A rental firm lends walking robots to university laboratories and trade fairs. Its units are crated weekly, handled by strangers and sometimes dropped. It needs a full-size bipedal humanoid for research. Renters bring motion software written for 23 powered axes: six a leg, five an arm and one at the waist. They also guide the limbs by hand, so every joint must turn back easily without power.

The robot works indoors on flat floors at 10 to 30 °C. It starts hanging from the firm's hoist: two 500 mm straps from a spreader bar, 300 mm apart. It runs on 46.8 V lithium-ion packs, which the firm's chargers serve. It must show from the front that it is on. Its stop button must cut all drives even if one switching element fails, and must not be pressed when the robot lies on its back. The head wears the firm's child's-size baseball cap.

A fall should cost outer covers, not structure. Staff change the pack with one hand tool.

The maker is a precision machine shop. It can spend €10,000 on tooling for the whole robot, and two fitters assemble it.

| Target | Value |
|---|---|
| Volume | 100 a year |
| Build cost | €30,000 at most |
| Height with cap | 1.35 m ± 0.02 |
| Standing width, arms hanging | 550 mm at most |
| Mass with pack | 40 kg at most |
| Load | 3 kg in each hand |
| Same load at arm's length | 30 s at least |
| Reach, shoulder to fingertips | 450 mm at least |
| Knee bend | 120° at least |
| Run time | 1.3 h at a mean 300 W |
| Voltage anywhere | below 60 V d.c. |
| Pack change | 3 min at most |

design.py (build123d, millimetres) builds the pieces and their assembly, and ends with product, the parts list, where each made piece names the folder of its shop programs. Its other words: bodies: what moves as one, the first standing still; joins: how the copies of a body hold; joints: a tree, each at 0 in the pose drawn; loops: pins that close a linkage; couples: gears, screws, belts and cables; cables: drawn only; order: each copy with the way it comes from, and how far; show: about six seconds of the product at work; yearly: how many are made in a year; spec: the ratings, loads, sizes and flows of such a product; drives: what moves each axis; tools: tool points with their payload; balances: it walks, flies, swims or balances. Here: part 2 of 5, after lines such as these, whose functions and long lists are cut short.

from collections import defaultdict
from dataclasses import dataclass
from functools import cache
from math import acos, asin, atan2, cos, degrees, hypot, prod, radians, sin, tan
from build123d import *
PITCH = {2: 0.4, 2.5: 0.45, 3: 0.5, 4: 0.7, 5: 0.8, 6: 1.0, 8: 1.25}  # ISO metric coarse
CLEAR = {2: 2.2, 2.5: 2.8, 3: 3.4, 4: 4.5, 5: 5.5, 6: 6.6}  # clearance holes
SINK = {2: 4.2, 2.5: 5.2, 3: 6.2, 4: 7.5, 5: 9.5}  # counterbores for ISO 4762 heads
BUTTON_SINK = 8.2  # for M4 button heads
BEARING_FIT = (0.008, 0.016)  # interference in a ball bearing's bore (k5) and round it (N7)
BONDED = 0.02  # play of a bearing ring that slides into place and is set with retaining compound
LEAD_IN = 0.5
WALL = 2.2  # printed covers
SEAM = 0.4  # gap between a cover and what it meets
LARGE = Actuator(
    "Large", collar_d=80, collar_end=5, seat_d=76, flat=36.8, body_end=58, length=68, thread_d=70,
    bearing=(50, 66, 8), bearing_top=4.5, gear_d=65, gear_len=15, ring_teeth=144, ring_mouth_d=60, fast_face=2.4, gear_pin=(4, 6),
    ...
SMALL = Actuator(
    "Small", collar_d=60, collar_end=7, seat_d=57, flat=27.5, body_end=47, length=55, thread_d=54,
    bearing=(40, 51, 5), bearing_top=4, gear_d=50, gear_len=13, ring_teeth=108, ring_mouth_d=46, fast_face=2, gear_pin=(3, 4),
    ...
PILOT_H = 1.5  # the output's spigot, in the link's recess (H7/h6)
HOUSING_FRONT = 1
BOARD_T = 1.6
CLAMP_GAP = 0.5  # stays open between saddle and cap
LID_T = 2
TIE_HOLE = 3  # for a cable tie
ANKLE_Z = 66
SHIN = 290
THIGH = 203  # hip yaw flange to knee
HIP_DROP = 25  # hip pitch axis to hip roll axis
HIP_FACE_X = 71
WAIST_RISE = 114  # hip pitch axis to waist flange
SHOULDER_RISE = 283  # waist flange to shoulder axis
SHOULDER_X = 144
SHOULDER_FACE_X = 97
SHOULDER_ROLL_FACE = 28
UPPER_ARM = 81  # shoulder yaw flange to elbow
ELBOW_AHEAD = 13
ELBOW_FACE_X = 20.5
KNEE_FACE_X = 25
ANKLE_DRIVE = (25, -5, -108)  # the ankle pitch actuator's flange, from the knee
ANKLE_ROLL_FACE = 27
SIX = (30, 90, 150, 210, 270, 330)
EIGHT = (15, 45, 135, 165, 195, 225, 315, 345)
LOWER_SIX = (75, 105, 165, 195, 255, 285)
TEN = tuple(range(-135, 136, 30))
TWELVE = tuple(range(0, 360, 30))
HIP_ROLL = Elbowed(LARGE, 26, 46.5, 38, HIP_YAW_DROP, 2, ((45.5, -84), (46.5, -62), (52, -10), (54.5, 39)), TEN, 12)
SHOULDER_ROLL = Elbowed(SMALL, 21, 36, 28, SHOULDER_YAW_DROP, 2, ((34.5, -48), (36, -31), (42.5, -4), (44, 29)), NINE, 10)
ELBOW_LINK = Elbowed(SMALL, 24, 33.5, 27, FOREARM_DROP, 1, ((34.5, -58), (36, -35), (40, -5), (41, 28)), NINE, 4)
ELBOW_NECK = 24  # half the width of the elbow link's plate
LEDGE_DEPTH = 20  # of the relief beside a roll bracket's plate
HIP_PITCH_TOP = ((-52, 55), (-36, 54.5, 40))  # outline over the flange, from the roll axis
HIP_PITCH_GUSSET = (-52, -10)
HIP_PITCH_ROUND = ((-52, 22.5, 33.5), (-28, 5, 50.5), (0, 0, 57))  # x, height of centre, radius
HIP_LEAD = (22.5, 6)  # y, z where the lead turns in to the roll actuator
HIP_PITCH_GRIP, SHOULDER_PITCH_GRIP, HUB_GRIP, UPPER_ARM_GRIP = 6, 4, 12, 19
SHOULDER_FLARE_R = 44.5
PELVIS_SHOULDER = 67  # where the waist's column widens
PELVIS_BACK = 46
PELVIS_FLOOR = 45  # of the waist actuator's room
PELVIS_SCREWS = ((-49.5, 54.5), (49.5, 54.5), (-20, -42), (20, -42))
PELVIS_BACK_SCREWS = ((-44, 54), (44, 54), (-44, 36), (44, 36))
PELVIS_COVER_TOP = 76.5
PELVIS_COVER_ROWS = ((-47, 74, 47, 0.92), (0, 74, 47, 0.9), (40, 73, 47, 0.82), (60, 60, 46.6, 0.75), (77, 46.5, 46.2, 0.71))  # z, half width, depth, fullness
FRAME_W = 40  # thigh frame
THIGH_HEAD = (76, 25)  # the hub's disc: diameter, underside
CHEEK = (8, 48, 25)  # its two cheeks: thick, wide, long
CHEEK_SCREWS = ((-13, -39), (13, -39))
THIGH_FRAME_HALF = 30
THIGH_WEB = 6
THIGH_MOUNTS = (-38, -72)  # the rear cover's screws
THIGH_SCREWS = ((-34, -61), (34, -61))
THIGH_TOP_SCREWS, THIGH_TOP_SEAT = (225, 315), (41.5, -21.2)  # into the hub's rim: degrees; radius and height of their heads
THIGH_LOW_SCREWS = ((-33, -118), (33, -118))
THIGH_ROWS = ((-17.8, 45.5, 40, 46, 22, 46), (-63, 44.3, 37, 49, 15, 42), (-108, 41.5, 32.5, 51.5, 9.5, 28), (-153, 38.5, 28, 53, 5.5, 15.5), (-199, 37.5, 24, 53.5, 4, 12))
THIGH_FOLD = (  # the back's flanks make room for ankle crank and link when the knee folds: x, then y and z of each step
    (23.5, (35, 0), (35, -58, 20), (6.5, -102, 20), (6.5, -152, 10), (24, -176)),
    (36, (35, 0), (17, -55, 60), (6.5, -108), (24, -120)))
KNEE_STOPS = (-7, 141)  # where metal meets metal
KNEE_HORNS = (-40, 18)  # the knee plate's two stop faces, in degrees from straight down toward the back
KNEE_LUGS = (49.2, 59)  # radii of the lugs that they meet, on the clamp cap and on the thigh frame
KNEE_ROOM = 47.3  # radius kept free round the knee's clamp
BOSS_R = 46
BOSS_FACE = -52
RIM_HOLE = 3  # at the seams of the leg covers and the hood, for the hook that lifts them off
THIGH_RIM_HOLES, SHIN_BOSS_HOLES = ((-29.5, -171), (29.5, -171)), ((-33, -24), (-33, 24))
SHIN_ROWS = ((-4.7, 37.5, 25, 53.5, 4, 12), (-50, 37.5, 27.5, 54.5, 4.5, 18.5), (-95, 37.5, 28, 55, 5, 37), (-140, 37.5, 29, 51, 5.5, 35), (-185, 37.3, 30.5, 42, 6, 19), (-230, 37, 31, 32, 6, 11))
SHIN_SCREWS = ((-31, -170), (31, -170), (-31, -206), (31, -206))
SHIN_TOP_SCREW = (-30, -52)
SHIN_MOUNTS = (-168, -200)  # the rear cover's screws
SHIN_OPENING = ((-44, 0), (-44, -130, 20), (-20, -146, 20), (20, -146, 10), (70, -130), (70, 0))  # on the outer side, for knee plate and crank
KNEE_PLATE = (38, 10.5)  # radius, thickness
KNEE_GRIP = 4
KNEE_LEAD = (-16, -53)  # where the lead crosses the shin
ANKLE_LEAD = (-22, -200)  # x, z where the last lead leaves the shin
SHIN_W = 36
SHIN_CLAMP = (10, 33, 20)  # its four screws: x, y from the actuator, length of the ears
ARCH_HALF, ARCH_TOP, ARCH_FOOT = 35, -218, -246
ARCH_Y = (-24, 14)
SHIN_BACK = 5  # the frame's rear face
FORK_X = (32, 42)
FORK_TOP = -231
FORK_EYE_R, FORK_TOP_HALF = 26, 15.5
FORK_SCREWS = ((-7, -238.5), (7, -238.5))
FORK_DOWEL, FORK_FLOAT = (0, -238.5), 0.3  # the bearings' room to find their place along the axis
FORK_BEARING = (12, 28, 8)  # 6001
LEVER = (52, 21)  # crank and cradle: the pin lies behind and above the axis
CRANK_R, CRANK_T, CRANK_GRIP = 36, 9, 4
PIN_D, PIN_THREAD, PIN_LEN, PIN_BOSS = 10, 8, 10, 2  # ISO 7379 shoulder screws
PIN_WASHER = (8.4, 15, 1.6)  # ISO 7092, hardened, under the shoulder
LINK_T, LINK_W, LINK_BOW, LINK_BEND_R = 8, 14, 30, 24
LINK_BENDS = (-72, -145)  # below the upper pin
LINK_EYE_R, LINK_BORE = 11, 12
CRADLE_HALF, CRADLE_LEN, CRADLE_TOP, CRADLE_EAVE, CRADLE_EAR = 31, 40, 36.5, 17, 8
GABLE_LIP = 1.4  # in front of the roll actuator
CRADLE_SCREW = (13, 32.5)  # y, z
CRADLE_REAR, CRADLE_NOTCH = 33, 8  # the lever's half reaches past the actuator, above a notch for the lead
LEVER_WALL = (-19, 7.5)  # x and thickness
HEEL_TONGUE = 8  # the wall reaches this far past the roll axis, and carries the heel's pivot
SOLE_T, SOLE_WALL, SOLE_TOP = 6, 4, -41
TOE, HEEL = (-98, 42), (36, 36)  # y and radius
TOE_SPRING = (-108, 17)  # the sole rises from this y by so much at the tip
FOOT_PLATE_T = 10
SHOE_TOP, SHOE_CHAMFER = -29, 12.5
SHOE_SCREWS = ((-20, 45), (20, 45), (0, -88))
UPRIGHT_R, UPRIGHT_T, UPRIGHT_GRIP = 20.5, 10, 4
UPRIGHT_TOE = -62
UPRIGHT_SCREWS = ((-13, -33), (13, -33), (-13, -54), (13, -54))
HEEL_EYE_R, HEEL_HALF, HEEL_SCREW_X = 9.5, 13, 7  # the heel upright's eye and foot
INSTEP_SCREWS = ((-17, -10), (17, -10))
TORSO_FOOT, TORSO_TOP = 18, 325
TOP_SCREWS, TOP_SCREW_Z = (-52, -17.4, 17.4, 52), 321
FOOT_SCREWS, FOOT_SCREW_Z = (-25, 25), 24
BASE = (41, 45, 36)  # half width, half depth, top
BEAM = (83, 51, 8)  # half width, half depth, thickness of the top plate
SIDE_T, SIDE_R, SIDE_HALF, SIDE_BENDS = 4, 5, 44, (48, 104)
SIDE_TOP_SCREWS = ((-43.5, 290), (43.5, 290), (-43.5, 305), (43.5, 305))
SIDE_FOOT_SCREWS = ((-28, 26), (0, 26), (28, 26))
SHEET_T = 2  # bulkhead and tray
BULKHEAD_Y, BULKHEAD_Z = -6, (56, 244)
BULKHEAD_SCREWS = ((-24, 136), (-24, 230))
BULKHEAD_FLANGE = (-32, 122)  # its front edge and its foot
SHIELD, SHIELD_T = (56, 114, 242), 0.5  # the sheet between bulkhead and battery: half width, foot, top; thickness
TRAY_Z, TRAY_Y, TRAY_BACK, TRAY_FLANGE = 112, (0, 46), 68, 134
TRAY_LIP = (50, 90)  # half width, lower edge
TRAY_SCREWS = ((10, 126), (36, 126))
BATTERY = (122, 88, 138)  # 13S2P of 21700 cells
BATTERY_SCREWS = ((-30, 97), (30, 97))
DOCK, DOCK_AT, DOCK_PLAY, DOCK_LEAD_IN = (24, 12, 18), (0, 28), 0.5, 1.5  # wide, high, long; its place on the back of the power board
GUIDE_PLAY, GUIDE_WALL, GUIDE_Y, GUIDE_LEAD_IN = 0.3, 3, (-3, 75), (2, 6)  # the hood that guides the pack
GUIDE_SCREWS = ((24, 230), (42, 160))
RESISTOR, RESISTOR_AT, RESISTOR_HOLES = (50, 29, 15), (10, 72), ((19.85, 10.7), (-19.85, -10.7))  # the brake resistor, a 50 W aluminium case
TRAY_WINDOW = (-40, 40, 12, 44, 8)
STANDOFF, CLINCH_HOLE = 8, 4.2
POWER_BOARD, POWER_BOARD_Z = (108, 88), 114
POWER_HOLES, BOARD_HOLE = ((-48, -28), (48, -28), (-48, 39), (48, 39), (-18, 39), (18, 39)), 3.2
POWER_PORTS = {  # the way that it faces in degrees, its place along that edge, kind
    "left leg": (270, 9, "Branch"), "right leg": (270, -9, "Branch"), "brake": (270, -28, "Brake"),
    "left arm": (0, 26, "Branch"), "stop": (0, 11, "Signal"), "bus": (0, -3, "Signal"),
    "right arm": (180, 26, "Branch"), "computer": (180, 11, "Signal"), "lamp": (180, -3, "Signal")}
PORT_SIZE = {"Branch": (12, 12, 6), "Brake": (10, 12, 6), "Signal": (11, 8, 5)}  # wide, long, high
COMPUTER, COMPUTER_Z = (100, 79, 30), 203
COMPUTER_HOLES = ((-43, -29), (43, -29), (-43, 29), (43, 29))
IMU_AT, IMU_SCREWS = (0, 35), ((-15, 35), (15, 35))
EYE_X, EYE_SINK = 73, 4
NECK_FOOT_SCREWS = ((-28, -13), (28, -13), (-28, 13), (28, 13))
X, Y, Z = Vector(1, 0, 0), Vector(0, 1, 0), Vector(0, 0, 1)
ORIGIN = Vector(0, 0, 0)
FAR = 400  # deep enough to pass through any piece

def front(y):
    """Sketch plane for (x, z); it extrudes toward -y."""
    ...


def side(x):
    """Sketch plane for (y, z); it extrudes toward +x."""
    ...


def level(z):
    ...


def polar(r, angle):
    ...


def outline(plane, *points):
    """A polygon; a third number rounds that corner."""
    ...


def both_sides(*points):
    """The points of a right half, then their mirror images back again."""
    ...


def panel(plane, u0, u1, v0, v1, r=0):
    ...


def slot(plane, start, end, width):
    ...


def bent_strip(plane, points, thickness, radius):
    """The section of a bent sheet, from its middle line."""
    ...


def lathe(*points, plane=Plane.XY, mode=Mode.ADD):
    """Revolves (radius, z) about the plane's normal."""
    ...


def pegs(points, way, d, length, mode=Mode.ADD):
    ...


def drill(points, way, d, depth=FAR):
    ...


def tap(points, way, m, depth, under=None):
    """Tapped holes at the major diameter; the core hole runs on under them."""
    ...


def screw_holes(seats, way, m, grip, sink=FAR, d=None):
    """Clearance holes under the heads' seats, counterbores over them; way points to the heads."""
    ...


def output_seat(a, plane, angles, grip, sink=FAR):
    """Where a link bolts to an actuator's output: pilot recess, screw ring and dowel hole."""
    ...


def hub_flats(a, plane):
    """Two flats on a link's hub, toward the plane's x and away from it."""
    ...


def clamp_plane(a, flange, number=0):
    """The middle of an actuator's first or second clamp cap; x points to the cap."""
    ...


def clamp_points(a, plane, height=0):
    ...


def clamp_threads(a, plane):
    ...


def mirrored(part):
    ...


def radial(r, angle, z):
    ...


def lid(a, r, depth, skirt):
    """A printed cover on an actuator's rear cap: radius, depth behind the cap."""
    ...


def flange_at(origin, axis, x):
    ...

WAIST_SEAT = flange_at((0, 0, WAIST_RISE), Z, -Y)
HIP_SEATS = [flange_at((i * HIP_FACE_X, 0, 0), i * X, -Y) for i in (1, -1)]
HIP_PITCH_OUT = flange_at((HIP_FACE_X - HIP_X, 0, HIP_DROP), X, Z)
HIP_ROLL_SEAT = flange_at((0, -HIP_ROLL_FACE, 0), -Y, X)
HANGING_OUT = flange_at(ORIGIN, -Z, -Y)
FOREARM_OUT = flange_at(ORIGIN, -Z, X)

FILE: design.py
KNEE_SEAT = flange_at((KNEE_FACE_X, 0, -THIGH), X, -Z)
KNEE_CLAMP = flange_at((0, 0, -THIGH), X, -Z)
KNEE_OUT = flange_at((KNEE_FACE_X, 0, 0), X, Z)
ANKLE_DRIVE_SEAT = flange_at(ANKLE_DRIVE, X, -Z)
CRANK_OUT = flange_at(ORIGIN, X, Vector(0, *LEVER).normalized())
ANKLE_ROLL_SEAT = flange_at((0, -ANKLE_ROLL_FACE, 0), -Y, X)
FOOT_OUT = flange_at((0, -ANKLE_ROLL_FACE, 0), -Y, Z)
TORSO_OUT = flange_at(ORIGIN, Z, -Y)
SHOULDER_SEATS = [flange_at((i * SHOULDER_FACE_X, 0, SHOULDER_RISE), i * X, -Z) for i in (1, -1)]
SHOULDER_PITCH_OUT = flange_at((SHOULDER_FACE_X - SHOULDER_X, 0, 0), X, -Y)
SHOULDER_ROLL_SEAT = flange_at((0, -SHOULDER_ROLL_FACE, 0), -Y, X)
ELBOW_SEAT = flange_at((ELBOW_FACE_X, -ELBOW_AHEAD, -UPPER_ARM), X, -Z)
ELBOW_CLAMP = flange_at((0, -ELBOW_AHEAD, -UPPER_ARM), X, -Z)


def plate_out(b):
    return flange_at((0, -b.back, 0), -Y, Z)


def saddle_seat(b):
    return flange_at((0, 0, -b.drop), -Z, Y)


def lead_groove(a):
    """Width of a groove for an actuator's lead."""
    return 2 * a.lead_d + 4


# ================================================================ pelvis
def pelvis_outline(plane, top, half, bottom):
    r = LARGE.clamp_r
    return outline(plane, *both_sides((r, top), (r, PELVIS_SHOULDER, 9.2), (half, PELVIS_SHOULDER + r - half), (half, bottom)))


def pelvis_side(plane, grow=0):
    """Flat behind, round under the hip actuators."""
    r = LARGE.clamp_r + grow
    return outline(plane, (-1, -r), (PELVIS_BACK + grow, -r, r - 1), (PELVIS_BACK + grow, FAR), (-1, FAR))


@cache
def make_pelvis_frame():
    """Three saddles in one shell, open to the front."""
    a, half, top = LARGE, HIP_FACE_X - LARGE.collar_end, WAIST_RISE - LARGE.collar_end
    with BuildPart() as part:
        extrude(pelvis_outline(front(PELVIS_BACK), PELVIS_SHOULDER + 4, half, -a.clamp_r), PELVIS_BACK)
        extrude(pelvis_side(side(-FAR)), 2 * FAR, mode=Mode.INTERSECT)
        pegs([(0, 0, PELVIS_SHOULDER + 4)], Z, 2 * a.clamp_r - 0.2, top - PELVIS_SHOULDER - 4)
        split(bisect_by=Plane.XZ, keep=Keep.BOTTOM)
        drill([(-half, 0, 0)], X, a.seat_d)
        drill([(0, 0, PELVIS_FLOOR)], Z, a.seat_d)
        extrude(panel(level(0), -20, 20, -20, 16, 9.2), PELVIS_FLOOR, mode=Mode.SUBTRACT)  # the legs' leads
        extrude(panel(front(PELVIS_BACK), -32, 32, 6, 64, 8), 4.5, mode=Mode.SUBTRACT)
        for seat in (WAIST_SEAT, *HIP_SEATS):
            clamp_threads(a, clamp_plane(a, seat))
        tap([(x, 0, z) for x, z in PELVIS_SCREWS], Y, 3, 6)
        tap([(x, PELVIS_BACK, z) for x, z in PELVIS_BACK_SCREWS], -Y, 3, 7.5)
    return part.part


def oval(z, x, half, depth, fullness=0.7071):
    """A section from ellipse (0.707) to nearly square (0.92): where its corners lie on the diagonals."""
    corners = [(x + i * half * fullness, k * depth * fullness) for i, k in ((-1, 1), (-1, -1), (1, -1), (1, 1))]
    sides = [(x, depth), (x - half, 0), (x, -depth), (x + half, 0)]
    with BuildSketch(level(z)) as sketch:
        with BuildLine():
            Spline(*[p for pair in zip(sides, corners) for p in pair], periodic=True)
        make_face()
    return sketch.sketch


@cache
def make_pelvis_cover():
    a, r = LARGE, LARGE.clamp_r
    strip = HIP_FACE_X - a.collar_end - a.clamp_w - SEAM
    seats = [(x, -4, z) for x, z in PELVIS_SCREWS]
    with BuildPart() as part:
        loft([oval(z, 0, half, depth, full) for z, half, depth, full in PELVIS_COVER_ROWS])
        extrude(outline(front(0), *both_sides((r + 0.5, PELVIS_COVER_TOP), (r + 0.5, PELVIS_SHOULDER + 1), (HIP_FACE_X - 1, r - 1.5), (HIP_FACE_X - 1, r - 6), (HIP_FACE_X - 4.6, r - 6), (HIP_FACE_X - 4.6, r + SEAM), (strip, r + SEAM, 2), (strip, -r - 0.5))), FAR, mode=Mode.INTERSECT)
        extrude(outline(side(-FAR), (0, -r - 0.3), (-r - 3, -r - 0.3, r + 2), (-r - 3, FAR), (0, FAR)), 2 * FAR, mode=Mode.INTERSECT)
        drill([(-FAR / 2, 0, 0)], X, 2 * r - 2 * WALL - 1)
        drill([ORIGIN], Z, 2 * r - 2 * WALL - 1)
        pegs([(x, 0, z) for x, z in PELVIS_SCREWS[2:]], -Y, 7.5, 12)
        screw_holes(seats, -Y, 3, 4, d=5.9)
    return part.part


@cache
def make_pelvis_back_cover():
    with BuildPart() as part:
        extrude(pelvis_side(side(-FAR), WALL), 2 * FAR)
        extrude(pelvis_side(side(-FAR)), 2 * FAR, mode=Mode.SUBTRACT)
        extrude(pelvis_outline(front(FAR), PELVIS_SHOULDER + 4, HIP_FACE_X - 6, -36), FAR - 20, mode=Mode.INTERSECT)
        drill([(x, PELVIS_BACK, z) for x, z in PELVIS_BACK_SCREWS], Y, CLEAR[3])
    return part.part


# ================================================================ hip and shoulder brackets
@cache
def make_hip_pitch_bracket():
    """From the pitch output down and out to the roll actuator's saddle."""
    a, r, half, face = LARGE, LARGE.clamp_r, LARGE.clamp_w, HIP_PITCH_OUT.origin.X
    with BuildPart() as part:
        with BuildSketch(front(half)):
            with BuildLine():
                under = CenterArc((0, 0), r, 228, 42)
                FilletPolyline(HIP_PITCH_TOP[0], HIP_PITCH_TOP[1][:2], (0, r), radius=HIP_PITCH_TOP[1][2])
                Polyline(under @ 0, HIP_PITCH_GUSSET, HIP_PITCH_TOP[0])
                Line((0, r), under @ 1)
            make_face()
        extrude(amount=2 * half)
        for x, z, radius in HIP_PITCH_ROUND:
            with BuildSketch(Plane((x, 0, z), x_dir=Z, z_dir=X)):
                Circle(radius)
        loft(mode=Mode.INTERSECT)
        drill([(0, half, 0)], -Y, a.seat_d)
        with BuildSketch(side(face + PILOT_H + HIP_PITCH_GRIP)) as room:  # for the screws' heads and the lead
            with Locations((0, HIP_DROP)):
                Circle(a.circle / 2 + 5.5)
            with Locations((0, HIP_DROP + 10.5 + r)):
                Rectangle(2 * r, 2 * r, mode=Mode.SUBTRACT)
            fillet(room.vertices().group_by(Axis.Y)[-1], 5.2)
        extrude(amount=FAR, mode=Mode.SUBTRACT)
        for i in (-1, 1):
            extrude(slot(side(face + PILOT_H + HIP_PITCH_GRIP), (0, HIP_DROP), (i * HIP_LEAD[0], HIP_LEAD[1]), lead_groove(a)), FAR, mode=Mode.SUBTRACT)
        output_seat(a, HIP_PITCH_OUT, LOWER_SIX, HIP_PITCH_GRIP, 0)
        drill([HIP_PITCH_OUT.origin], X, 24, 20)
        for k in (0, 1):
            clamp_threads(a, clamp_plane(a, HIP_ROLL_SEAT, k))
    return part.part


@cache
def make_shoulder_pitch_bracket():
    a, r, face = SMALL, SMALL.clamp_r, SHOULDER_PITCH_OUT.origin.X
    root, ahead = face + a.hub_len, SHOULDER_ROLL_FACE - a.collar_end
    with BuildPart() as part:
        with BuildSketch(front(2 * a.clamp_w - ahead)) as sketch:
            Circle(r)
            with Locations((root / 2, 0)):
                Rectangle(-root, a.guard_d - 0.4)
            fillet(sketch.vertices().filter_by_position(Axis.X, root + 1, -1), 12)
            split(bisect_by=Plane.YZ, keep=Keep.BOTTOM)
        extrude(amount=2 * a.clamp_w)
        lathe((0, root), (a.guard_d / 2, root), (SHOULDER_FLARE_R, 0), (0, 0), plane=flange_at(ORIGIN, X, -Z), mode=Mode.INTERSECT)
        pegs([(face, 0, 0)], X, a.hub_d, a.hub_len)
        hub_flats(a, SHOULDER_PITCH_OUT)
        drill([(0, -ahead, 0)], Y, a.seat_d)
        drill([(face + PILOT_H + SHOULDER_PITCH_GRIP, 0, 0)], X, a.circle + 8)
        extrude(slot(side(root), (0, 0), (19.5, 0), lead_groove(a)), FAR, mode=Mode.SUBTRACT)
        output_seat(a, SHOULDER_PITCH_OUT, SIX, SHOULDER_PITCH_GRIP, 0)
        drill([SHOULDER_PITCH_OUT.origin], X, 14, 20)
        for k in (0, 1):
            clamp_threads(a, clamp_plane(a, SHOULDER_ROLL_SEAT, k))
    return part.part


def saddle_span(b):
    """Heights of a bracket's saddle: foot and top."""
    foot = -b.drop + b.drive.collar_end
    return foot, foot + b.caps * b.drive.clamp_w


def corner_bracket(b, neck=None):
    """A crowned plate that runs down into a half barrel; the lead lies in a groove behind the plate."""
    a, r, (foot, top), neck = b.drive, b.drive.clamp_r, saddle_span(b), neck or b.top_r
    rear = -b.drop + a.length + 0.5
    with BuildPart() as part:
        with BuildSketch(Plane.XZ):
            with BuildLine():
                crown = Spline(*b.flare, tangents=((0, 1), (0, 1)))
                Polyline(crown @ 1, (0, b.flare[-1][1]), (0, foot), (r - 1, foot), (r, foot + 1), crown @ 0)
            make_face()
        revolve(axis=Axis.Z, revolution_arc=-180)
        with BuildSketch(front(0)) as arch:
            Circle(b.top_r)
            add(outline(Plane.XY, *both_sides((neck, 0), (neck, top, 5.2), (2 * r, top), (2 * r, foot))))
            if neck < b.top_r:
                fillet(arch.vertices().filter_by_position(Axis.Y, -b.top_r, -1), 20)
        extrude(amount=b.face, mode=Mode.INTERSECT)
        extrude(panel(front(0), -FAR, FAR, top, FAR), b.back, mode=Mode.SUBTRACT)
        run_out = max(a.seat_d / 2 - b.back + 2, 8)  # the saddle ends in a radius, for the ball mill
        end = max(rear, top) + LID_T + run_out
        lathe((0, foot), (a.seat_d / 2, foot), (a.seat_d / 2, end, run_out), (0, end), mode=Mode.SUBTRACT)
        if b.caps == 2:
            for i in (-1, 1):
                extrude(panel(front(-a.clamp_screw_len + 2), i * (neck + 0.01), i * FAR, top - LEDGE_DEPTH, top + 20, 5.2), FAR, mode=Mode.SUBTRACT)
        output_seat(a, plate_out(b), b.screws, b.grip)
        extrude(slot(front(-b.back), (0, 0), (0, rear - a.lead_d - 4), lead_groove(a)), min(b.face - b.back - 2, 3.5 * a.lead_d), mode=Mode.SUBTRACT)
        for k in range(b.caps):
            clamp_threads(a, clamp_plane(a, saddle_seat(b), k))
        if b.caps == 2:
            drill([p for p in clamp_points(a, clamp_plane(a, saddle_seat(b), 1)) if p.Z > top - 10], -Y, a.screw - PITCH[a.screw])
    return part.part


@cache
def make_hip_roll_bracket():
    return corner_bracket(HIP_ROLL)


@cache
def make_shoulder_roll_bracket():
    return corner_bracket(SHOULDER_ROLL)


@cache
def make_elbow_link():
    return corner_bracket(ELBOW_LINK, ELBOW_NECK)


# ================================================================ thigh, frames
@cache
def make_thigh_hub():
    """On the hip yaw output; its cheeks take the thigh frame."""
    a, (d, under), (thick, wide, long) = LARGE, THIGH_HEAD, CHEEK
    with BuildPart() as part:
        lathe((0, 0), (a.hub_d / 2 - LEAD_IN, 0), (a.hub_d / 2, -LEAD_IN), (a.hub_d / 2, -a.hub_len), (d / 2, -a.hub_len), (d / 2, -under), (0, -under))
        for i in (-1, 1):
            extrude(panel(level(-under), i * (FRAME_W / 2 + 0.02), i * (FRAME_W / 2 + thick), -wide / 2, wide / 2, 2), -long)
        hub_flats(a, FOREARM_OUT)
        output_seat(a, HANGING_OUT, EIGHT, HUB_GRIP)
        for t in THIGH_TOP_SCREWS:
            rim = radial(d / 2, t, THIGH_TOP_SEAT[1])
            tap([rim.origin], -rim.z_dir, 3, 7.5, 1.5)
        drill([ORIGIN], -Z, 28)
        drill([(-FAR / 2, y, z) for y, z in CHEEK_SCREWS], X, CLEAR[5])
    return part.part


def round_knee(r, angle):
    """y and z of a point so many degrees from straight down toward the back."""
    return polar(r, angle - 90)


@cache
def make_thigh_frame():
    """An I-beam that ends in the knee's saddle; its back tapers so that the knee folds, as far as a lug."""
    a, r, half, top = LARGE, LARGE.clamp_r, THIGH_FRAME_HALF, -THIGH_HEAD[1]
    root, tip = ((y, z - THIGH) for y, z in (round_knee(radius, KNEE_HORNS[1] + KNEE_STOPS[1]) for radius in (r, KNEE_LUGS[1])))
    with BuildPart() as part:
        with BuildSketch(side(-FRAME_W / 2)) as sketch:
            with Locations((0, -THIGH)):
                Circle(r)
            add(outline(Plane.XY, (-half, top), (half, top), (half, -82, 30), (tip[0] - 6, tip[1] + 24, 20), tip, (0, -THIGH), (-r + 4, -THIGH + 10), (-r + 4, -120, 100)))
            fillet(sketch.vertices().sort_by_distance((4 - r, -THIGH + 19, 0))[0], 20)
            fillet(sketch.vertices().sort_by_distance((*root, 0))[0], 5.2)
            with Locations((0, -THIGH - r)):
                Rectangle(4 * r, 2 * r, mode=Mode.SUBTRACT)
        extrude(amount=FRAME_W)
        drill([(-FRAME_W, 0, -THIGH)], X, a.seat_d)
        for i in (-1, 1):
            extrude(outline(side(i * THIGH_WEB / 2), (-27, -52, 6), (half - 6, -52, 6), (half - 6, -82, 20), (3, -152, 6), (-35, -160, 6), (-35, -120, 60)), i * FRAME_W, mode=Mode.SUBTRACT)
            tap([(i * FRAME_W / 2, y, z) for y, z in CHEEK_SCREWS], -i * X, 5, 10)
        extrude(panel(side(-FRAME_W), -14, 14, -92, -52, 6), 2 * FRAME_W, mode=Mode.SUBTRACT)  # the lead comes down here
        drill([ORIGIN], -Z, 12, 60)
        clamp_threads(a, KNEE_CLAMP)
        tap([(0, half, z) for z in THIGH_MOUNTS], -Y, 3, 6.5, 1.5)
    return part.part


def leg_section(z, half, face, ahead, crown, behind, wall=0):
    """A crowned front face, a facet and a flat at each side, and a full back."""
    flank = crown - ahead + 2.2 * (half - face)
    half, face, ahead, behind = half - wall, face - 0.7 * wall, ahead - wall, behind - wall
    with BuildSketch(level(z)) as sketch:
        with BuildLine():
            ThreePointArc((-face, crown - ahead), (0, -ahead), (face, crown - ahead))
            for i in (1, -1):
                Polyline((i * face, crown - ahead), (i * half, flank), (i * half, 2))
            Bezier((half, 2), (half, behind * 0.9), (half * 0.9, behind * 1.07), (0, behind * 1.06), (-half * 0.9, behind * 1.07), (-half, behind * 0.9), (-half, 2))
        make_face()
    return sketch.sketch


@cache
def leg_body(rows, wall=0):
    with BuildPart() as part:
        loft([leg_section(*row, wall) for row in rows])
    return part.part


def posts(points, way, d, within):
    """Screw posts that run from these points to a cover's wall."""
    add([Solid.make_cylinder(d / 2, FAR, Plane(Vector(p), z_dir=way)) & within for p in points])


def seam_screws(points, way):
    """Two cover halves meet at y = 0: thread-forming screws, their heads toward way."""
    drill([Vector(x, 0, z) + 3 * way for x, z in points], way, 4.6)
    drill([(x, 0, z) for x, z in points], way, 2.5, 3)
    drill([(x, 0, z) for x, z in points], -way, 1.7, 7.5)


@cache
def thigh_body(wall=0):
    with BuildPart() as part:
        add(leg_body(THIGH_ROWS, wall))
        for x, *edge in THIGH_FOLD:
            for i in (-1, 1):
                extrude(outline(side(i * (x - wall)), (FAR, 0), *[(y - wall, *rest) for y, *rest in edge], (FAR, edge[-1][1])), i * FAR, mode=Mode.SUBTRACT)
    return part.part

@cache
def thigh_shell():
    top, mounts = THIGH_ROWS[0][0], [(0, THIGH_FRAME_HALF, z) for z in THIGH_MOUNTS]
    with BuildPart() as part:
        add(thigh_body())
        add(thigh_body(WALL).split(level(top - WALL), Keep.BOTTOM), mode=Mode.SUBTRACT)
        posts([(x, -FAR / 2, z) for x, z in THIGH_SCREWS + THIGH_LOW_SCREWS], Y, 7.5, thigh_body(WALL / 2))
        posts(mounts, Y, 10, thigh_body(WALL / 2))
        drill([ORIGIN], -Z, THIGH_HEAD[0] + 2 * SEAM, 25)
        for t in THIGH_TOP_SCREWS:
            rim, seat = radial(THIGH_HEAD[0] / 2, t, THIGH_TOP_SEAT[1]), radial(THIGH_TOP_SEAT[0], t, THIGH_TOP_SEAT[1])
            posts([rim.origin], rim.z_dir, 9, thigh_body(WALL / 2))
            screw_holes([seat.origin], seat.z_dir, 3, 4, 0)
            extrude(slot(seat, (0, 0), (9, 0), SINK[3]), 9, mode=Mode.SUBTRACT)
        extrude(panel(front(FAR), -FRAME_W / 2 - SEAM, FRAME_W / 2 + SEAM, -THIGH, KNEE_LUGS[1] + 20 - THIGH, 2), FAR, mode=Mode.SUBTRACT)  # the knee's stop lug
        drill([(-FAR / 2, 0, -THIGH)], X, 2 * KNEE_ROOM)
        seam_screws(THIGH_SCREWS, -Y)
        seam_screws(THIGH_LOW_SCREWS, Y)
        drill([(x, 0, z) for x, z in THIGH_RIM_HOLES], -Y, RIM_HOLE)
        screw_holes([Vector(p) + 3 * Y for p in mounts], Y, 3, 3)
    return part.part


def half_of(shell, keep):
    with BuildPart() as part:
        add(shell)
        split(bisect_by=Plane.XZ, keep=keep)
    return part.part


@cache
def make_thigh_front_cover():
    return half_of(thigh_shell(), Keep.TOP)


@cache
def make_thigh_back_cover():
    return half_of(thigh_shell(), Keep.BOTTOM)


@cache
def make_knee_boss():
    """Over the knee actuator's rear; the lead enters at +x."""
    a = LARGE
    with BuildPart() as part:
        add(lid(a, BOSS_R, KNEE_FACE_X - a.length - BOSS_FACE, a.length - KNEE_FACE_X - FRAME_W / 2 - 1))
        extrude(panel(level(0), 30, FAR, -9, 9), -KNEE_FACE_X - 37.5, mode=Mode.SUBTRACT)
    return part.part


@cache
def make_shin_boss():
    """Over the ankle pitch actuator's rear, with room for the loop of its second lead."""
    a = SMALL
    with BuildPart() as part:
        add(lid(a, BOSS_R, ANKLE_DRIVE[0] - a.length - BOSS_FACE + 1, 4))
        extrude(panel(level(0), -FAR, FAR, -16, 16), -ANKLE_DRIVE[0] - 36.5, mode=Mode.SUBTRACT)
        drill([(z, -FAR / 2, x - ANKLE_DRIVE[0]) for x, z in SHIN_BOSS_HOLES], Y, RIM_HOLE)
    return part.part


# ================================================================ shin and ankle
def shin_clamp_points(z):
    x, y, _ = SHIN_CLAMP
    return [(i * x, ANKLE_DRIVE[1] + k * y, z) for i in (-1, 1) for k in (-1, 1)]


@cache
def make_left_knee_plate():
    """From the knee's output round the clamp to the upper saddle of the ankle pitch actuator."""
    (r, thick), (_, y, z) = KNEE_PLATE, ANKLE_DRIVE
    ear, tail, outer = SHIN_CLAMP[1] + 4.5, z + CRANK_R + 2, KNEE_FACE_X + KNEE_PLATE[1]
    with BuildPart() as part:
        with BuildSketch(side(KNEE_FACE_X)) as sketch:
            Circle(r)
            add(outline(Plane.XY, (-r, 0), (y - ear, -35, 60), (y - ear, tail), (-20, tail, 6), (-1, tail + 18, 6), (-1, 0)))
            fillet(sketch.vertices().sort_by_distance((-1, -r, 0))[0], 8)
        extrude(amount=thick)
        extrude(outline(front(FAR / 2), (outer, tail + 10), (outer, tail), (outer - 6, tail)), FAR, mode=Mode.SUBTRACT)
        with BuildSketch(side(-SHIN_W / 2)) as bridge:  # its two horns are the knee's stop faces
            ahead, behind = KNEE_HORNS
            add(outline(Plane.XY, round_knee((y - ear) / sin(radians(ahead)), ahead), (0, 0), round_knee(KNEE_LUGS[1], behind), (y + ear, z + 10, 20), (y + ear, z), (y - ear, z)))
            Circle(KNEE_ROOM, mode=Mode.SUBTRACT)
            fillet(bridge.vertices().sort_by_distance((*round_knee(KNEE_ROOM, behind), 0))[0], 4)
        extrude(amount=SHIN_W)
        with BuildSketch(side(SHIN_W / 2)):
            add(outline(Plane.XY, (y - ear, -30), (-1, -30), (-1, tail, 6), (y - ear, tail)))
            Circle(KNEE_ROOM, mode=Mode.SUBTRACT)
        extrude(amount=KNEE_FACE_X - SHIN_W / 2)
        drill([(-SHIN_W, y, z)], X, SMALL.seat_d)
        output_seat(LARGE, KNEE_OUT, TEN, KNEE_GRIP)
        for share, width in ((0, 11), (0.62, 14.8)):  # the lead's groove
            extrude(slot(side(outer - 3), [share * v for v in KNEE_LEAD], KNEE_LEAD, width), -FAR, mode=Mode.SUBTRACT)
        tap(shin_clamp_points(z), Z, 4, 11.5)
    return part.part


@cache
def make_right_knee_plate():
    return mirrored(make_left_knee_plate())


def arch_outline(plane, grow=0):
    """The shin frame's arch from the front, down to its foot."""
    return outline(plane, *both_sides((SHIN_W / 2 + grow, ARCH_TOP + grow), (ARCH_HALF + grow, FORK_TOP + grow), (ARCH_HALF + grow, ARCH_FOOT)))


@cache
def make_shin_frame():
    """The lower half of the ankle pitch actuator's clamp, a pocketed beam, and the arch of the ankle fork."""
    (_, y, z), (_, reach, ears), a = ANKLE_DRIVE, SHIN_CLAMP, SMALL
    ear, root, (ahead, behind) = reach + 4.5, reach - 4, ARCH_Y
    with BuildPart() as part:
        extrude(outline(
            side(-ARCH_HALF), (y - ear, z - CLAMP_GAP), (y + ear, z - CLAMP_GAP), (y + ear, z - ears), (y + root, z - ears), (y + root, z - ears - 10, 7.2),
            (SHIN_BACK, -160, 12), (SHIN_BACK, ARCH_TOP, 7.2), (behind, FORK_TOP), (behind, ARCH_FOOT), (ahead, ARCH_FOOT), (ahead, -190, 60),
            (y - root, z - ears - 10, 20), (y - root, z - ears), (y - ear, z - ears)), 2 * ARCH_HALF)
        extrude(outline(front(FAR / 2), *both_sides(
            (SHIN_W / 2, z), (SHIN_W / 2, ARCH_TOP, 8), (ARCH_HALF, FORK_TOP), (ARCH_HALF, ARCH_FOOT), (FORK_X[0] - 1, ARCH_FOOT), (14, FORK_TOP - 1, 8))), FAR, mode=Mode.INTERSECT)
        with BuildSketch(side(-SHIN_W)):
            with Locations((y, z)):
                Circle(a.seat_d / 2)
            with Locations((y, z - a.flat - 10)):
                Rectangle(a.seat_d, 20, mode=Mode.SUBTRACT)
        extrude(amount=2 * SHIN_W, mode=Mode.SUBTRACT)
        extrude(panel(front(SHIN_BACK), -20, 20, ARCH_FOOT, ARCH_TOP + 10), -FAR, mode=Mode.SUBTRACT)  # the cradle's lever swings here
        for i in (-1, 1):
            extrude(panel(side(i * 4), ahead + 4, SHIN_BACK - 9, -210, -146, 4.2), i * ARCH_HALF, mode=Mode.SUBTRACT)
            tap([(i * ARCH_HALF, *p) for p in FORK_SCREWS], -i * X, 4, 7.5, 1.5)
            drill([(i * ARCH_HALF, *FORK_DOWEL)], -i * X, LARGE.dowel, 7)  # reamed H7
        drill(shin_clamp_points(z), -Z, CLEAR[4], ears)
        tap([(0, SHIN_BACK, h) for h in SHIN_MOUNTS], -Y, 3, 6)
    return part.part


@cache
def make_fork_plate():
    """One leg of the ankle fork, about the ankle's axis; the arch stands on its shoulder."""
    (inner, outer), top, (_, outside, width) = FORK_X, FORK_TOP + SHIN, FORK_BEARING
    with BuildPart() as part:
        with BuildSketch(side(inner)):
            with BuildLine():
                eye = CenterArc((0, 0), FORK_EYE_R, 170, 200)
                FilletPolyline(eye @ 1, (FORK_TOP_HALF, top), (-FORK_TOP_HALF, top), eye @ 0, radius=6)
            make_face()
        extrude(amount=outer - inner)
        chamfer(part.faces().sort_by(Axis.X)[-1].edges(), 3)
        extrude(panel(side(ARCH_HALF), -FAR, FAR, ARCH_FOOT + SHIN, FAR), -FAR, mode=Mode.SUBTRACT)
        r, floor = (outside + BONDED) / 2, width + FORK_FLOAT
        lathe((0, 0), (r + LEAD_IN, 0), (r, LEAD_IN), (r, floor), (r - 1.5, floor), (r - 1.5, floor + 0.3), (0, floor + 0.3), plane=side(inner), mode=Mode.SUBTRACT)
        drill([(ARCH_HALF, FORK_DOWEL[0], FORK_DOWEL[1] + SHIN)], X, LARGE.dowel + 0.1, 3.5)
        screw_holes([(outer - 3, y, z + SHIN) for y, z in FORK_SCREWS], X, 4, 5, d=BUTTON_SINK)
    return part.part


EYE_OFFSET = PIN_WASHER[2] + PIN_LEN / 2  # from a pin's seat to the middle of the link
HEEL_SEAT = flange_at((0, CRADLE_REAR + LEVER_WALL[1], 0), Y, Z)  # of the pivot that carries the foot behind the roll actuator
HEEL_Y = HEEL_SEAT.origin.Y + EYE_OFFSET
HEEL_SCREWS = ((-HEEL_SCREW_X, HEEL_Y), (HEEL_SCREW_X, HEEL_Y))


def cradle_points(x):
    return [(x, i * CRADLE_SCREW[0], k * CRADLE_SCREW[1]) for i in (-1, 1) for k in (-1, 1)]


def cradle_outline(plane, i):
    return outline(plane, *[(i * x, *rest) for x, *rest in (
        (CLAMP_GAP / 2, CRADLE_TOP), (CRADLE_EAR, CRADLE_TOP, 6), (CRADLE_HALF, CRADLE_EAVE, 16), (CRADLE_HALF, -CRADLE_EAVE, 16), (CRADLE_EAR, -CRADLE_TOP, 6), (CLAMP_GAP / 2, -CRADLE_TOP))])


def cradle_half(i, rear=CRADLE_LEN / 2):
    """Half a ring round the roll actuator, with a trunnion for the fork."""
    a, half, (bore, _, width) = SMALL, CRADLE_HALF, FORK_BEARING
    with BuildPart() as part:
        extrude(cradle_outline(front(rear), i), rear + CRADLE_LEN / 2)
        with BuildSketch(front(CRADLE_LEN)):
            Circle(a.seat_d / 2)
            with Locations((a.flat + 10, 0)):
                Rectangle(20, a.seat_d, mode=Mode.SUBTRACT)
        extrude(amount=2 * CRADLE_LEN, mode=Mode.SUBTRACT)
        step, r = FORK_X[0] - half, (bore + BEARING_FIT[0]) / 2
        lathe((0, 0), (r + 1.2, 0), (r + 1.2, step), (r, step), (r, step + width - LEAD_IN), (r - LEAD_IN, step + width), (0, step + width), plane=flange_at((i * half, 0, 0), i * X, Z))
    return part.part


@cache
def make_cradle_cap():
    with BuildPart() as part:
        add(cradle_half(1))
        for p in cradle_points(0):
            extrude(slot(side(CRADLE_EAR - 2), p[1:], (p[1], 2 * p[2]), SINK[3]), FAR, mode=Mode.SUBTRACT)
        drill(cradle_points(0), X, CLEAR[3])
    return part.part


@cache
def make_cradle():
    """The other half, with the lever that the ankle link pulls on and the tongue for the heel's pivot."""
    face, (outer, thick), (y, z) = -EYE_OFFSET, LEVER_WALL, LEVER
    wall = CRADLE_REAR + thick
    with BuildPart() as part:
        with BuildSketch(side(outer)):
            with Locations((y, z)):
                Circle(8.5)
            add(outline(Plane.XY, (CRADLE_REAR, z - 8.5), (y, z - 8.5), (y + 4.7, z + 7), (wall, CRADLE_TOP), (CRADLE_REAR, CRADLE_TOP)))
        extrude(amount=face - outer)
        extrude(panel(side(face), CRADLE_REAR, wall, z - 8.5, CRADLE_TOP), -face)
        extrude(cradle_outline(front(FAR / 2), -1), FAR, mode=Mode.INTERSECT)
        add(cradle_half(-1, CRADLE_REAR))
        extrude(panel(side(0), CRADLE_LEN / 2, FAR, -FAR, CRADLE_NOTCH, 5.2), -FAR, mode=Mode.SUBTRACT)
        with BuildSketch(side(outer)):
            add(outline(Plane.XY, (CRADLE_REAR, -HEEL_TONGUE), (wall, -HEEL_TONGUE), (wall, z - 8.5, 3.2), (y, z - 8.5), (y, z - 8), (CRADLE_REAR, z - 8)))
        extrude(amount=face - outer)
        extrude(panel(side(face), CRADLE_REAR, wall, -HEEL_TONGUE, z - 8), -face)
        extrude(panel(side(0), CRADLE_REAR, wall, -HEEL_TONGUE, HEEL_TONGUE), HEEL_TONGUE)
        drill([(face, y, z)], -X, PIN_THREAD)
        drill([HEEL_SEAT.origin], -Y, PIN_THREAD, thick)
        tap(cradle_points(-CLAMP_GAP / 2), -X, 3, 7, 1.5)
    return part.part


@cache
def make_ankle_gable():
    """Carries the cradle's roof forward over the roll actuator's band, as far as the instep cover."""
    back, deep = -CRADLE_LEN / 2, SMALL.collar_end - HOUSING_FRONT
    with BuildPart() as part:
        extrude(outline(front(back), *both_sides((CRADLE_EAR, CRADLE_TOP, 6), (CRADLE_HALF, CRADLE_EAVE, 1))), deep + GABLE_LIP)
        drill([(0, back, 0)], -Y, SMALL.collar_d + SEAM, deep)
        drill([(0, back, 0)], -Y, 2 * (UPRIGHT_R + WALL + 2 * SEAM))
    return part.part


@cache
def make_ankle_crank():
    """Its lever matches the cradle's: with the link they make a parallelogram."""
    pin = hypot(*LEVER)
    with BuildPart() as part:
        with BuildSketch():
            with BuildLine():
                flank = 90 - degrees(asin((CRANK_R - 9) / pin))
                disc = CenterArc((0, 0), CRANK_R, flank, 360 - 2 * flank)
                nose = CenterArc((pin, 0), 9, -flank, 2 * flank)
                Line(disc @ 1, nose @ 0)
                Line(nose @ 1, disc @ 0)
            make_face()
        extrude(amount=CRANK_T)
        chamfer(part.faces().sort_by(Axis.Z)[-1].edges(), 1)
        pegs([(pin, 0, CRANK_T)], Z, PIN_D + 2, PIN_BOSS)
        drill([(pin, 0, 0)], Z, PIN_THREAD)
        output_seat(SMALL, Plane.XY, TWELVE, CRANK_GRIP)
    return part.part


LINK_X = ANKLE_DRIVE[0] + CRANK_T + PIN_BOSS + EYE_OFFSET  # the upper eye's middle; the lower one is on the shin's centre
LINK_END = (-ANKLE_DRIVE[1], -SHIN - ANKLE_DRIVE[2])  # the lower pin from the upper one: y, z


def link_spine():
    """Seen from the side the link bows back, clear of the calf."""
    return (0, 0), (LINK_BOW, LINK_BENDS[0] + 16), (LINK_BOW, LINK_BENDS[1] - 12), LINK_END


def link_outline(plane, spine):
    with BuildSketch(plane) as sketch:
        with BuildLine():
            FilletPolyline(*spine, radius=LINK_W)
        trace(line_width=LINK_W)
        with Locations(spine[0], spine[-1]):
            Circle(LINK_EYE_R)
    return sketch.sketch


def link_dog_leg():
    return (0, 20), (0, LINK_BENDS[0]), (-LINK_X, LINK_BENDS[1]), (-LINK_X, LINK_END[1] - 20)


@cache
def make_left_ankle_link():
    """A dog-leg from the crank outside the shin to the cradle behind it, about its upper pin."""
    with BuildPart() as part:
        extrude(bent_strip(front(FAR / 2), link_dog_leg(), LINK_T, LINK_BEND_R), FAR)
        extrude(link_outline(side(-FAR / 2), link_spine()), FAR, mode=Mode.INTERSECT)
        drill([(-FAR / 2, 0, 0), (-FAR / 2, *LINK_END)], X, LINK_BORE)  # reamed H7
    return part.part


@cache
def make_right_ankle_link():
    return mirrored(make_left_ankle_link())


@cache
def shin_shell():
    (_, y, z), mounts = ANKLE_DRIVE, [(0, SHIN_BACK, h) for h in SHIN_MOUNTS]
    screws = (*SHIN_SCREWS, SHIN_TOP_SCREW)
    with BuildPart() as part:
        add(leg_body(SHIN_ROWS))
        add(leg_body(SHIN_ROWS, WALL), mode=Mode.SUBTRACT)
        posts([(x, -FAR / 2, h) for x, h in screws], Y, 7.5, leg_body(SHIN_ROWS, WALL / 2))
        posts(mounts, Y, 10, leg_body(SHIN_ROWS, WALL / 2))
        drill([(-FAR / 2, 0, 0)], X, 2 * KNEE_ROOM)
        extrude(panel(front(FAR), -FRAME_W / 2 - 1, FRAME_W / 2 + 1, -KNEE_LUGS[1] - 6, 0, 2), FAR, mode=Mode.SUBTRACT)  # the knee's stop lug
        drill([(-SHIN_W / 2, y, z)], -X, 2 * (BOSS_R - WALL - 6))
        drill([(ANKLE_DRIVE[0] - SMALL.length + 4 + SEAM, y, z)], -X, 2 * (BOSS_R + SEAM))
        extrude(outline(side(ANKLE_DRIVE[0] - 1), *SHIN_OPENING), FAR, mode=Mode.SUBTRACT)
        extrude(arch_outline(front(FAR / 2), SEAM), FAR, mode=Mode.SUBTRACT)
        extrude(panel(front(FAR), -16, 16, ARCH_FOOT, ARCH_TOP + 8, 6), FAR, mode=Mode.SUBTRACT)
        extrude(slot(front(FAR), (ANKLE_LEAD[0], ANKLE_LEAD[1] + 6), (ANKLE_LEAD[0], ANKLE_LEAD[1] - 6), 7), FAR - 3, mode=Mode.SUBTRACT)
        drill([(ANKLE_LEAD[0] + 7.5, FAR, ANKLE_LEAD[1] + 3)], -Y, TIE_HOLE, FAR - 3)
        seam_screws(screws, -Y)
        screw_holes([Vector(p) + 3 * Y for p in mounts], Y, 3, 3)
    return part.part


@cache
def make_left_shin_front_cover():
    return half_of(shin_shell(), Keep.TOP)


@cache
def make_left_shin_back_cover():
    return half_of(shin_shell(), Keep.BOTTOM)


@cache
def make_right_shin_front_cover():
    return mirrored(make_left_shin_front_cover())


@cache
def make_right_shin_back_cover():
    return mirrored(make_left_shin_back_cover())


# ================================================================ foot
PLATE_Z = (SOLE_T - ANKLE_Z, SOLE_T - ANKLE_Z + FOOT_PLATE_T)


def footprint(z, inset=0):
    """Straight flanks between a round toe and a round heel."""
    with BuildSketch(level(z)) as sketch:
        with BuildLine():
            lean = degrees(asin((TOE[1] - HEEL[1]) / (HEEL[0] - TOE[0])))
            toe = CenterArc((0, TOE[0]), TOE[1] - inset, 180 - lean, 180 + 2 * lean)
            heel = CenterArc((0, HEEL[0]), HEEL[1] - inset, lean, 180 - 2 * lean)
            Line(toe @ 1, heel @ 0)
            Line(heel @ 1, toe @ 0)
        make_face()
    return sketch.sketch


def toe_spring(rise):
    """What the sole's upturned toe leaves free."""
    (start, high), tip = TOE_SPRING, TOE[0] - TOE[1]
    return outline(side(-FAR / 2), (FAR, rise - ANKLE_Z), (start, rise - ANKLE_Z, 40), (2 * tip - start, rise + 2 * high - ANKLE_Z), (2 * tip - start, -FAR), (FAR, -FAR))


def sole_block(inset, rise):
    """Drafted from the rim down."""
    with BuildPart() as part:
        loft([footprint(-ANKLE_Z - 1, inset + 0.6), footprint(SOLE_TOP, inset)], ruled=True)
        extrude(toe_spring(rise), FAR, mode=Mode.SUBTRACT)
    return part.part


@cache
def make_sole():
    with BuildPart() as part:
        add(sole_block(0, 0))
        add(sole_block(SOLE_WALL, SOLE_T), mode=Mode.SUBTRACT)
    return part.part


@cache
def make_foot_plate():
    low, high = PLATE_Z
    with BuildPart() as part:
        extrude(footprint(low, SOLE_WALL + 0.6), FOOT_PLATE_T)
        extrude(panel(level(low), -FAR, FAR, TOE_SPRING[0] + 11, FAR), FOOT_PLATE_T, mode=Mode.INTERSECT)
        extrude(panel(level(high), -24, 24, -18, 34, 8), -5, mode=Mode.SUBTRACT)
        screw_holes([(x, y, low + 4.5) for x, y in UPRIGHT_SCREWS + HEEL_SCREWS], -Z, 4, FOOT_PLATE_T)
        drill([(x, y, high) for x, y in SHOE_SCREWS], -Z, 3)
    return part.part


def upright_outline(plane, r, foot):
    with BuildSketch(plane) as sketch:
        Circle(r)
        with Locations((0, foot / 2)):
            Rectangle(2 * r, -foot)
    return sketch.sketch


@cache
def make_foot_upright():
    back, face, foot = -ANKLE_ROLL_FACE, -ANKLE_ROLL_FACE - UPRIGHT_T, PLATE_Z[1]
    with BuildPart() as part:
        extrude(upright_outline(front(back), UPRIGHT_R, foot), back - UPRIGHT_TOE)
        extrude(outline(side(-FAR / 2), (0, foot), (0, FAR), (face, FAR), (face, foot + 12, 10), (UPRIGHT_TOE, foot + 12), (UPRIGHT_TOE, foot)), FAR, mode=Mode.INTERSECT)
        output_seat(SMALL, FOOT_OUT, SIX, UPRIGHT_GRIP)
        tap([(x, y, foot) for x, y in UPRIGHT_SCREWS], Z, 4, 8)
        tap([(x, face, z) for x, z in INSTEP_SCREWS], Y, 3, 6.5)
    return part.part


@cache
def make_heel_upright():
    """Carries the foot behind the roll actuator, so that its output bearing isn't tilted."""
    foot = PLATE_Z[1]
    with BuildPart() as part:
        with BuildSketch(front(HEEL_Y + LINK_T / 2)):
            with BuildLine():
                eye = CenterArc((0, 0), HEEL_EYE_R, 3, 174)
                Polyline(eye @ 1, (-HEEL_HALF, foot), (HEEL_HALF, foot), eye @ 0)
            make_face()
        extrude(amount=LINK_T)
        drill([ORIGIN], Y, LINK_BORE)  # reamed H7
        tap([(x, y, foot) for x, y in HEEL_SCREWS], Z, 4, 8)
    return part.part


@cache
def make_shoe_upper():
    """A chamfered toe cap that runs out into a flat deck under the ankle."""
    rise = SHOE_TOP - SOLE_TOP
    with BuildPart() as part:
        loft([footprint(SOLE_TOP), footprint(SHOE_TOP, SHOE_CHAMFER)], ruled=True)
        extrude(outline(side(-FAR / 2), (-52, SHOE_TOP + 1), (-30, SOLE_TOP + 1.2), (FAR, SOLE_TOP + 1.2), (FAR, 0), (-52, 0)), FAR, mode=Mode.SUBTRACT)
        extrude(footprint(SOLE_TOP, SOLE_WALL + SEAM), -1.5)
        extrude(outline(side(-24), (-125, SOLE_TOP - 2), (-40, SOLE_TOP - 2), (-58, SOLE_TOP + rise - WALL), (-114, SOLE_TOP + rise - WALL)), 48, mode=Mode.SUBTRACT)
        pegs([(x, y, PLATE_Z[1]) for x, y in SHOE_SCREWS[:2]], Z, 10, SOLE_TOP - PLATE_Z[1])
        pegs([(*SHOE_SCREWS[2], PLATE_Z[1])], Z, 10, SHOE_TOP - 1 - PLATE_Z[1])
        extrude(panel(level(0), -UPRIGHT_R - WALL - 2 * SEAM, UPRIGHT_R + WALL + 2 * SEAM, UPRIGHT_TOE - 4, SEAM - ANKLE_ROLL_FACE, 2), -FAR, mode=Mode.SUBTRACT)
        extrude(panel(level(0), -HEEL_HALF - SEAM, HEEL_HALF + SEAM, HEEL_Y - LINK_T / 2 - SEAM, HEEL_Y + LINK_T / 2 + SEAM), -FAR, mode=Mode.SUBTRACT)
        screw_holes([(x, y, PLATE_Z[1] + 4) for x, y in SHOE_SCREWS], Z, 3, 4)
    return part.part


@cache
def make_instep_cover():
    back, face, foot = -ANKLE_ROLL_FACE - 1, -ANKLE_ROLL_FACE - UPRIGHT_T, SOLE_TOP - 1
    with BuildPart() as part:
        extrude(upright_outline(front(back), UPRIGHT_R + WALL + 0.3, foot), FAR)
        extrude(outline(side(-FAR / 2), (0, foot), (0, 30), (face - 2.5, 30), (face - 5.5, -17, 20), (UPRIGHT_TOE - 3, -31, 6), (UPRIGHT_TOE - 3, foot)), FAR, mode=Mode.INTERSECT)
        extrude(upright_outline(front(0), UPRIGHT_R + 0.3, -FAR), -face, mode=Mode.SUBTRACT)
        extrude(outline(side(-UPRIGHT_R - 0.3), (face + 1, -24), (face, -24), (UPRIGHT_TOE - 0.5, -34), (UPRIGHT_TOE - 0.5, -FAR), (face + 1, -FAR)), 2 * UPRIGHT_R + 0.6, mode=Mode.SUBTRACT)
        screw_holes([(x, face - 3, z) for x, z in INSTEP_SCREWS], -Y, 3, 3)
    return part.part


# ================================================================ torso frame
@cache
def make_torso_base():
    a, (half, depth, top) = LARGE, BASE
    with BuildPart() as part:
        lathe((0, 0), (a.hub_d / 2 - LEAD_IN, 0), (a.hub_d / 2, LEAD_IN), (a.hub_d / 2, TORSO_FOOT), (0, TORSO_FOOT))
        extrude(panel(level(TORSO_FOOT), -half, half, -depth, depth, 4), top - TORSO_FOOT)
        drill([(0, 0, PILOT_H + HUB_GRIP)], Z, a.circle + 9)
        hub_flats(a, Plane.XY)
        output_seat(a, TORSO_OUT, EIGHT, HUB_GRIP, 0)
        drill([ORIGIN], Z, 28)
        for i in (-1, 1):
            tap([(i * half, y, z) for y, z in SIDE_FOOT_SCREWS], -i * X, 4, 8.5)
            tap([(x, i * depth, FOOT_SCREW_Z) for x in FOOT_SCREWS], -i * Y, 4, 7.5, 1.5)
        tap([(x, y, top) for x, y in IMU_SCREWS], -Z, 3, 7)
    return part.part


@cache
def make_shoulder_beam():
    """The torso's top plate with the saddles of both shoulder pitch actuators under it."""
    a, (half, depth, thick), z = SMALL, BEAM, SHOULDER_RISE
    outer = SHOULDER_FACE_X - a.collar_end
    with BuildPart() as part:
        extrude(panel(front(depth), -half, half, z, TORSO_TOP), 2 * depth)
        extrude(panel(front(depth), a.clamp_w - outer, outer - a.clamp_w, z - 1, TORSO_TOP - thick), 2 * depth, mode=Mode.SUBTRACT)
        for i in (-1, 1):
            pegs([(i * half, 0, z)], i * X, 2 * a.clamp_r, outer - half)
        split(bisect_by=level(z), keep=Keep.TOP)
        drill([(-FAR / 2, 0, z)], X, a.seat_d)
        for x in (-47, 47):
            extrude(panel(level(TORSO_TOP - thick), x - 12, x + 12, -38, 38, 6), 4, mode=Mode.SUBTRACT)
        for i, seat in zip((1, -1), SHOULDER_SEATS):
            clamp_threads(a, clamp_plane(a, seat))
            tap([(i * half, y, h) for y, h in SIDE_TOP_SCREWS], -i * X, 4, 8.5)
            tap([(x, i * depth, TOP_SCREW_Z) for x in TOP_SCREWS], -i * Y, 4, 8)
            extrude(slot(level(TORSO_TOP), (i * EYE_X, -4), (i * EYE_X, 4), 15), -EYE_SINK, mode=Mode.SUBTRACT)
            drill([(i * EYE_X, 0, TORSO_TOP)], -Z, 6, 20)
        drill([(x, y, TORSO_TOP) for x, y in NECK_FOOT_SCREWS], -Z, 4, thick)
    return part.part


def side_plate_spine():
    low, high = BASE[0] + SIDE_T / 2, BEAM[0] + SIDE_T / 2
    return (high, TORSO_TOP - 9), (high, SIDE_BENDS[1]), (low, SIDE_BENDS[0]), (low, TORSO_FOOT + 1)


def side_plate_holes():
    return [(y, z, CLEAR[4]) for y, z in SIDE_TOP_SCREWS + SIDE_FOOT_SCREWS] + [(y, z, CLEAR[3]) for y, z in BULKHEAD_SCREWS + TRAY_SCREWS + GUIDE_SCREWS[1:] for y in (y, -y)]


def side_plate_outline(plane):
    """Seen from the side: wide at the shoulder, notched round its clamp, with a window."""
    (_, top), _, _, (_, foot) = side_plate_spine()
    notch = SMALL.clamp_r + 2
    with BuildSketch(plane) as sketch:
        add(outline(Plane.XY, *both_sides((BEAM[1], top, 3), (BEAM[1], 150), (SIDE_HALF, 120), (SIDE_HALF, foot, 3))))
        with Locations((0, SHOULDER_RISE)):
            Circle(notch, mode=Mode.SUBTRACT)
            Rectangle(2 * notch, 2 * notch, align=(Align.CENTER, Align.MIN), mode=Mode.SUBTRACT)
        add(panel(Plane.XY, -30, 30, 146, 216, 12), mode=Mode.SUBTRACT)
    return sketch.sketch


@cache
def make_side_plate():
    with BuildPart() as part:
        extrude(bent_strip(front(FAR / 2), side_plate_spine(), SIDE_T, SIDE_R), FAR)
        extrude(side_plate_outline(side(0)), FAR, mode=Mode.INTERSECT)
        for y, z, d in side_plate_holes():
            drill([(0, y, z)], X, d)
    return part.part


DOCK_Z = POWER_BOARD_Z + DOCK_AT[1]


def standoff_points():
    return [(x, z + POWER_BOARD_Z) for x, z in POWER_HOLES] + [(x, z + COMPUTER_Z) for x, z in COMPUTER_HOLES]


def resistor_points():
    return [(RESISTOR_AT[0] + x, RESISTOR_AT[1] + z) for x, z in RESISTOR_HOLES]


def bulkhead_outline(plane):
    low, high = BULKHEAD_Z
    with BuildSketch(plane) as sketch:
        add(outline(Plane.XY, *both_sides((FAR, high), (FAR, BULKHEAD_FLANGE[1]), (BEAM[0] - 10, BULKHEAD_FLANGE[1]), (BEAM[0] - 10, 100, 10), (44, low, 6))))
        with Locations((DOCK_AT[0], DOCK_Z)):
            RectangleRounded(DOCK[0] + 2, DOCK[1] + 2, 3, mode=Mode.SUBTRACT)
        with Locations(*standoff_points(), *resistor_points()):
            Circle(CLINCH_HOLE / 2, mode=Mode.SUBTRACT)
    return sketch.sketch


def bulkhead_spine():
    half, y = BEAM[0] - SHEET_T / 2, BULKHEAD_Y + SHEET_T / 2
    return (-half, BULKHEAD_FLANGE[0]), (-half, y), (half, y), (half, BULKHEAD_FLANGE[0])


@cache
def make_bulkhead():
    """Carries power board, computer and brake resistor; its flanges point forward."""
    with BuildPart() as part:
        extrude(bent_strip(level(0), bulkhead_spine(), SHEET_T, SHEET_T), FAR)
        extrude(bulkhead_outline(front(FAR / 2)), FAR, mode=Mode.INTERSECT)
        drill([(-FAR / 2, *p) for p in BULKHEAD_SCREWS], X, CLINCH_HOLE)
    return part.part


@cache
def make_battery_shield():
    """A hard sheet on the bulkhead's back; it parts the standoffs from the battery."""
    (half, foot, top), x, wide, high = SHIELD, DOCK_AT[0], DOCK[0] / 2 + 1, DOCK[1] / 2 + 1
    with BuildPart() as part:
        extrude(panel(front(BULKHEAD_Y + SHEET_T + SHIELD_T), -half, half, foot, top, 3), SHIELD_T)
        extrude(panel(front(FAR / 2), x - wide, x + wide, DOCK_Z - high, DOCK_Z + high, 3), FAR, mode=Mode.SUBTRACT)
    return part.part


def tray_spine():
    half, z = BEAM[0] - SHEET_T / 2, TRAY_Z - SHEET_T / 2
    return (-half, TRAY_FLANGE), (-half, z), (half, z), (half, TRAY_FLANGE)


def lip_spine():
    y, z = TRAY_BACK - SHEET_T / 2, TRAY_Z - SHEET_T / 2
    return (TRAY_Y[1], z), (y, z), (y, TRAY_LIP[1])

@cache
def make_battery_tray():
    """A shelf between the side plates, with a lip behind for the battery's two screws."""
    with BuildPart() as part:
        extrude(bent_strip(front(TRAY_Y[1]), tray_spine(), SHEET_T, SHEET_T), TRAY_Y[1] - TRAY_Y[0])
        extrude(bent_strip(side(-TRAY_LIP[0]), lip_spine(), SHEET_T, SHEET_T), 2 * TRAY_LIP[0])
        extrude(panel(level(0), *TRAY_WINDOW), FAR, mode=Mode.SUBTRACT)
        drill([(-FAR / 2, *p) for p in TRAY_SCREWS], X, CLINCH_HOLE)
        drill([(x, TRAY_BACK + 1, z) for x, z in BATTERY_SCREWS], -Y, CLINCH_HOLE, 4)
    return part.part


@cache
def make_battery_guide():
    """Side and top rails in one hood, with a flared mouth: they lead the pack to its dock and hold it in a fall."""
    (start, end), (flare, run) = GUIDE_Y, GUIDE_LEAD_IN
    half, foot, roof = BATTERY[0] / 2 + GUIDE_PLAY, TRAY_Z + GUIDE_PLAY, TRAY_Z + BATTERY[2] + GUIDE_PLAY
    with BuildPart() as part:
        extrude(panel(front(end), -half - GUIDE_WALL, half + GUIDE_WALL, foot, roof + GUIDE_WALL), end - start)
        extrude(panel(front(end), -half, half, 0, roof), end - start, mode=Mode.SUBTRACT)
        loft([panel(front(y), -half - grow, half + grow, 0, roof + grow) for y, grow in ((end - run, 0), (end, flare))], mode=Mode.SUBTRACT)
        extrude(panel(side(-FAR / 2), 10, 56, 172, 218, 10), FAR, mode=Mode.SUBTRACT)
        extrude(panel(level(roof), -42, 42, 10, 56, 10), GUIDE_WALL, mode=Mode.SUBTRACT)
        for i in (-1, 1):
            seats = [(i * BEAM[0], y, z) for y, z in GUIDE_SCREWS]
            pegs(seats, -i * X, 11, BEAM[0] - half - 1)
            drill(seats, -i * X, 2.3, 12)
    return part.part


def port_frame(name):
    """Mouth of a socket, on the power board; its y points out of the mouth."""
    facing, along, _ = POWER_PORTS[name]
    u, v = (round(c) for c in polar(1, facing))
    return Plane((u * (POWER_BOARD[0] / 2 - 1) + abs(v) * along, v * (POWER_BOARD[1] / 2 - 1) + abs(u) * along, 0), x_dir=(v, -u, 0), z_dir=Z)


def port_plane(name):
    """The same in the torso."""
    return Plane(flange_at((0, POWER_BOARD_Y, POWER_BOARD_Z), -Y, X).location * port_frame(name).location)


def port(name):
    """Where a lead leaves that socket, and its way."""
    plane = port_plane(name)
    return plane.origin + PORT_SIZE[POWER_PORTS[name][2]][2] / 2 * plane.z_dir, plane.y_dir


POWER_BOARD_Y = BULKHEAD_Y + SHEET_T - STANDOFF - BOARD_T  # its face with the parts
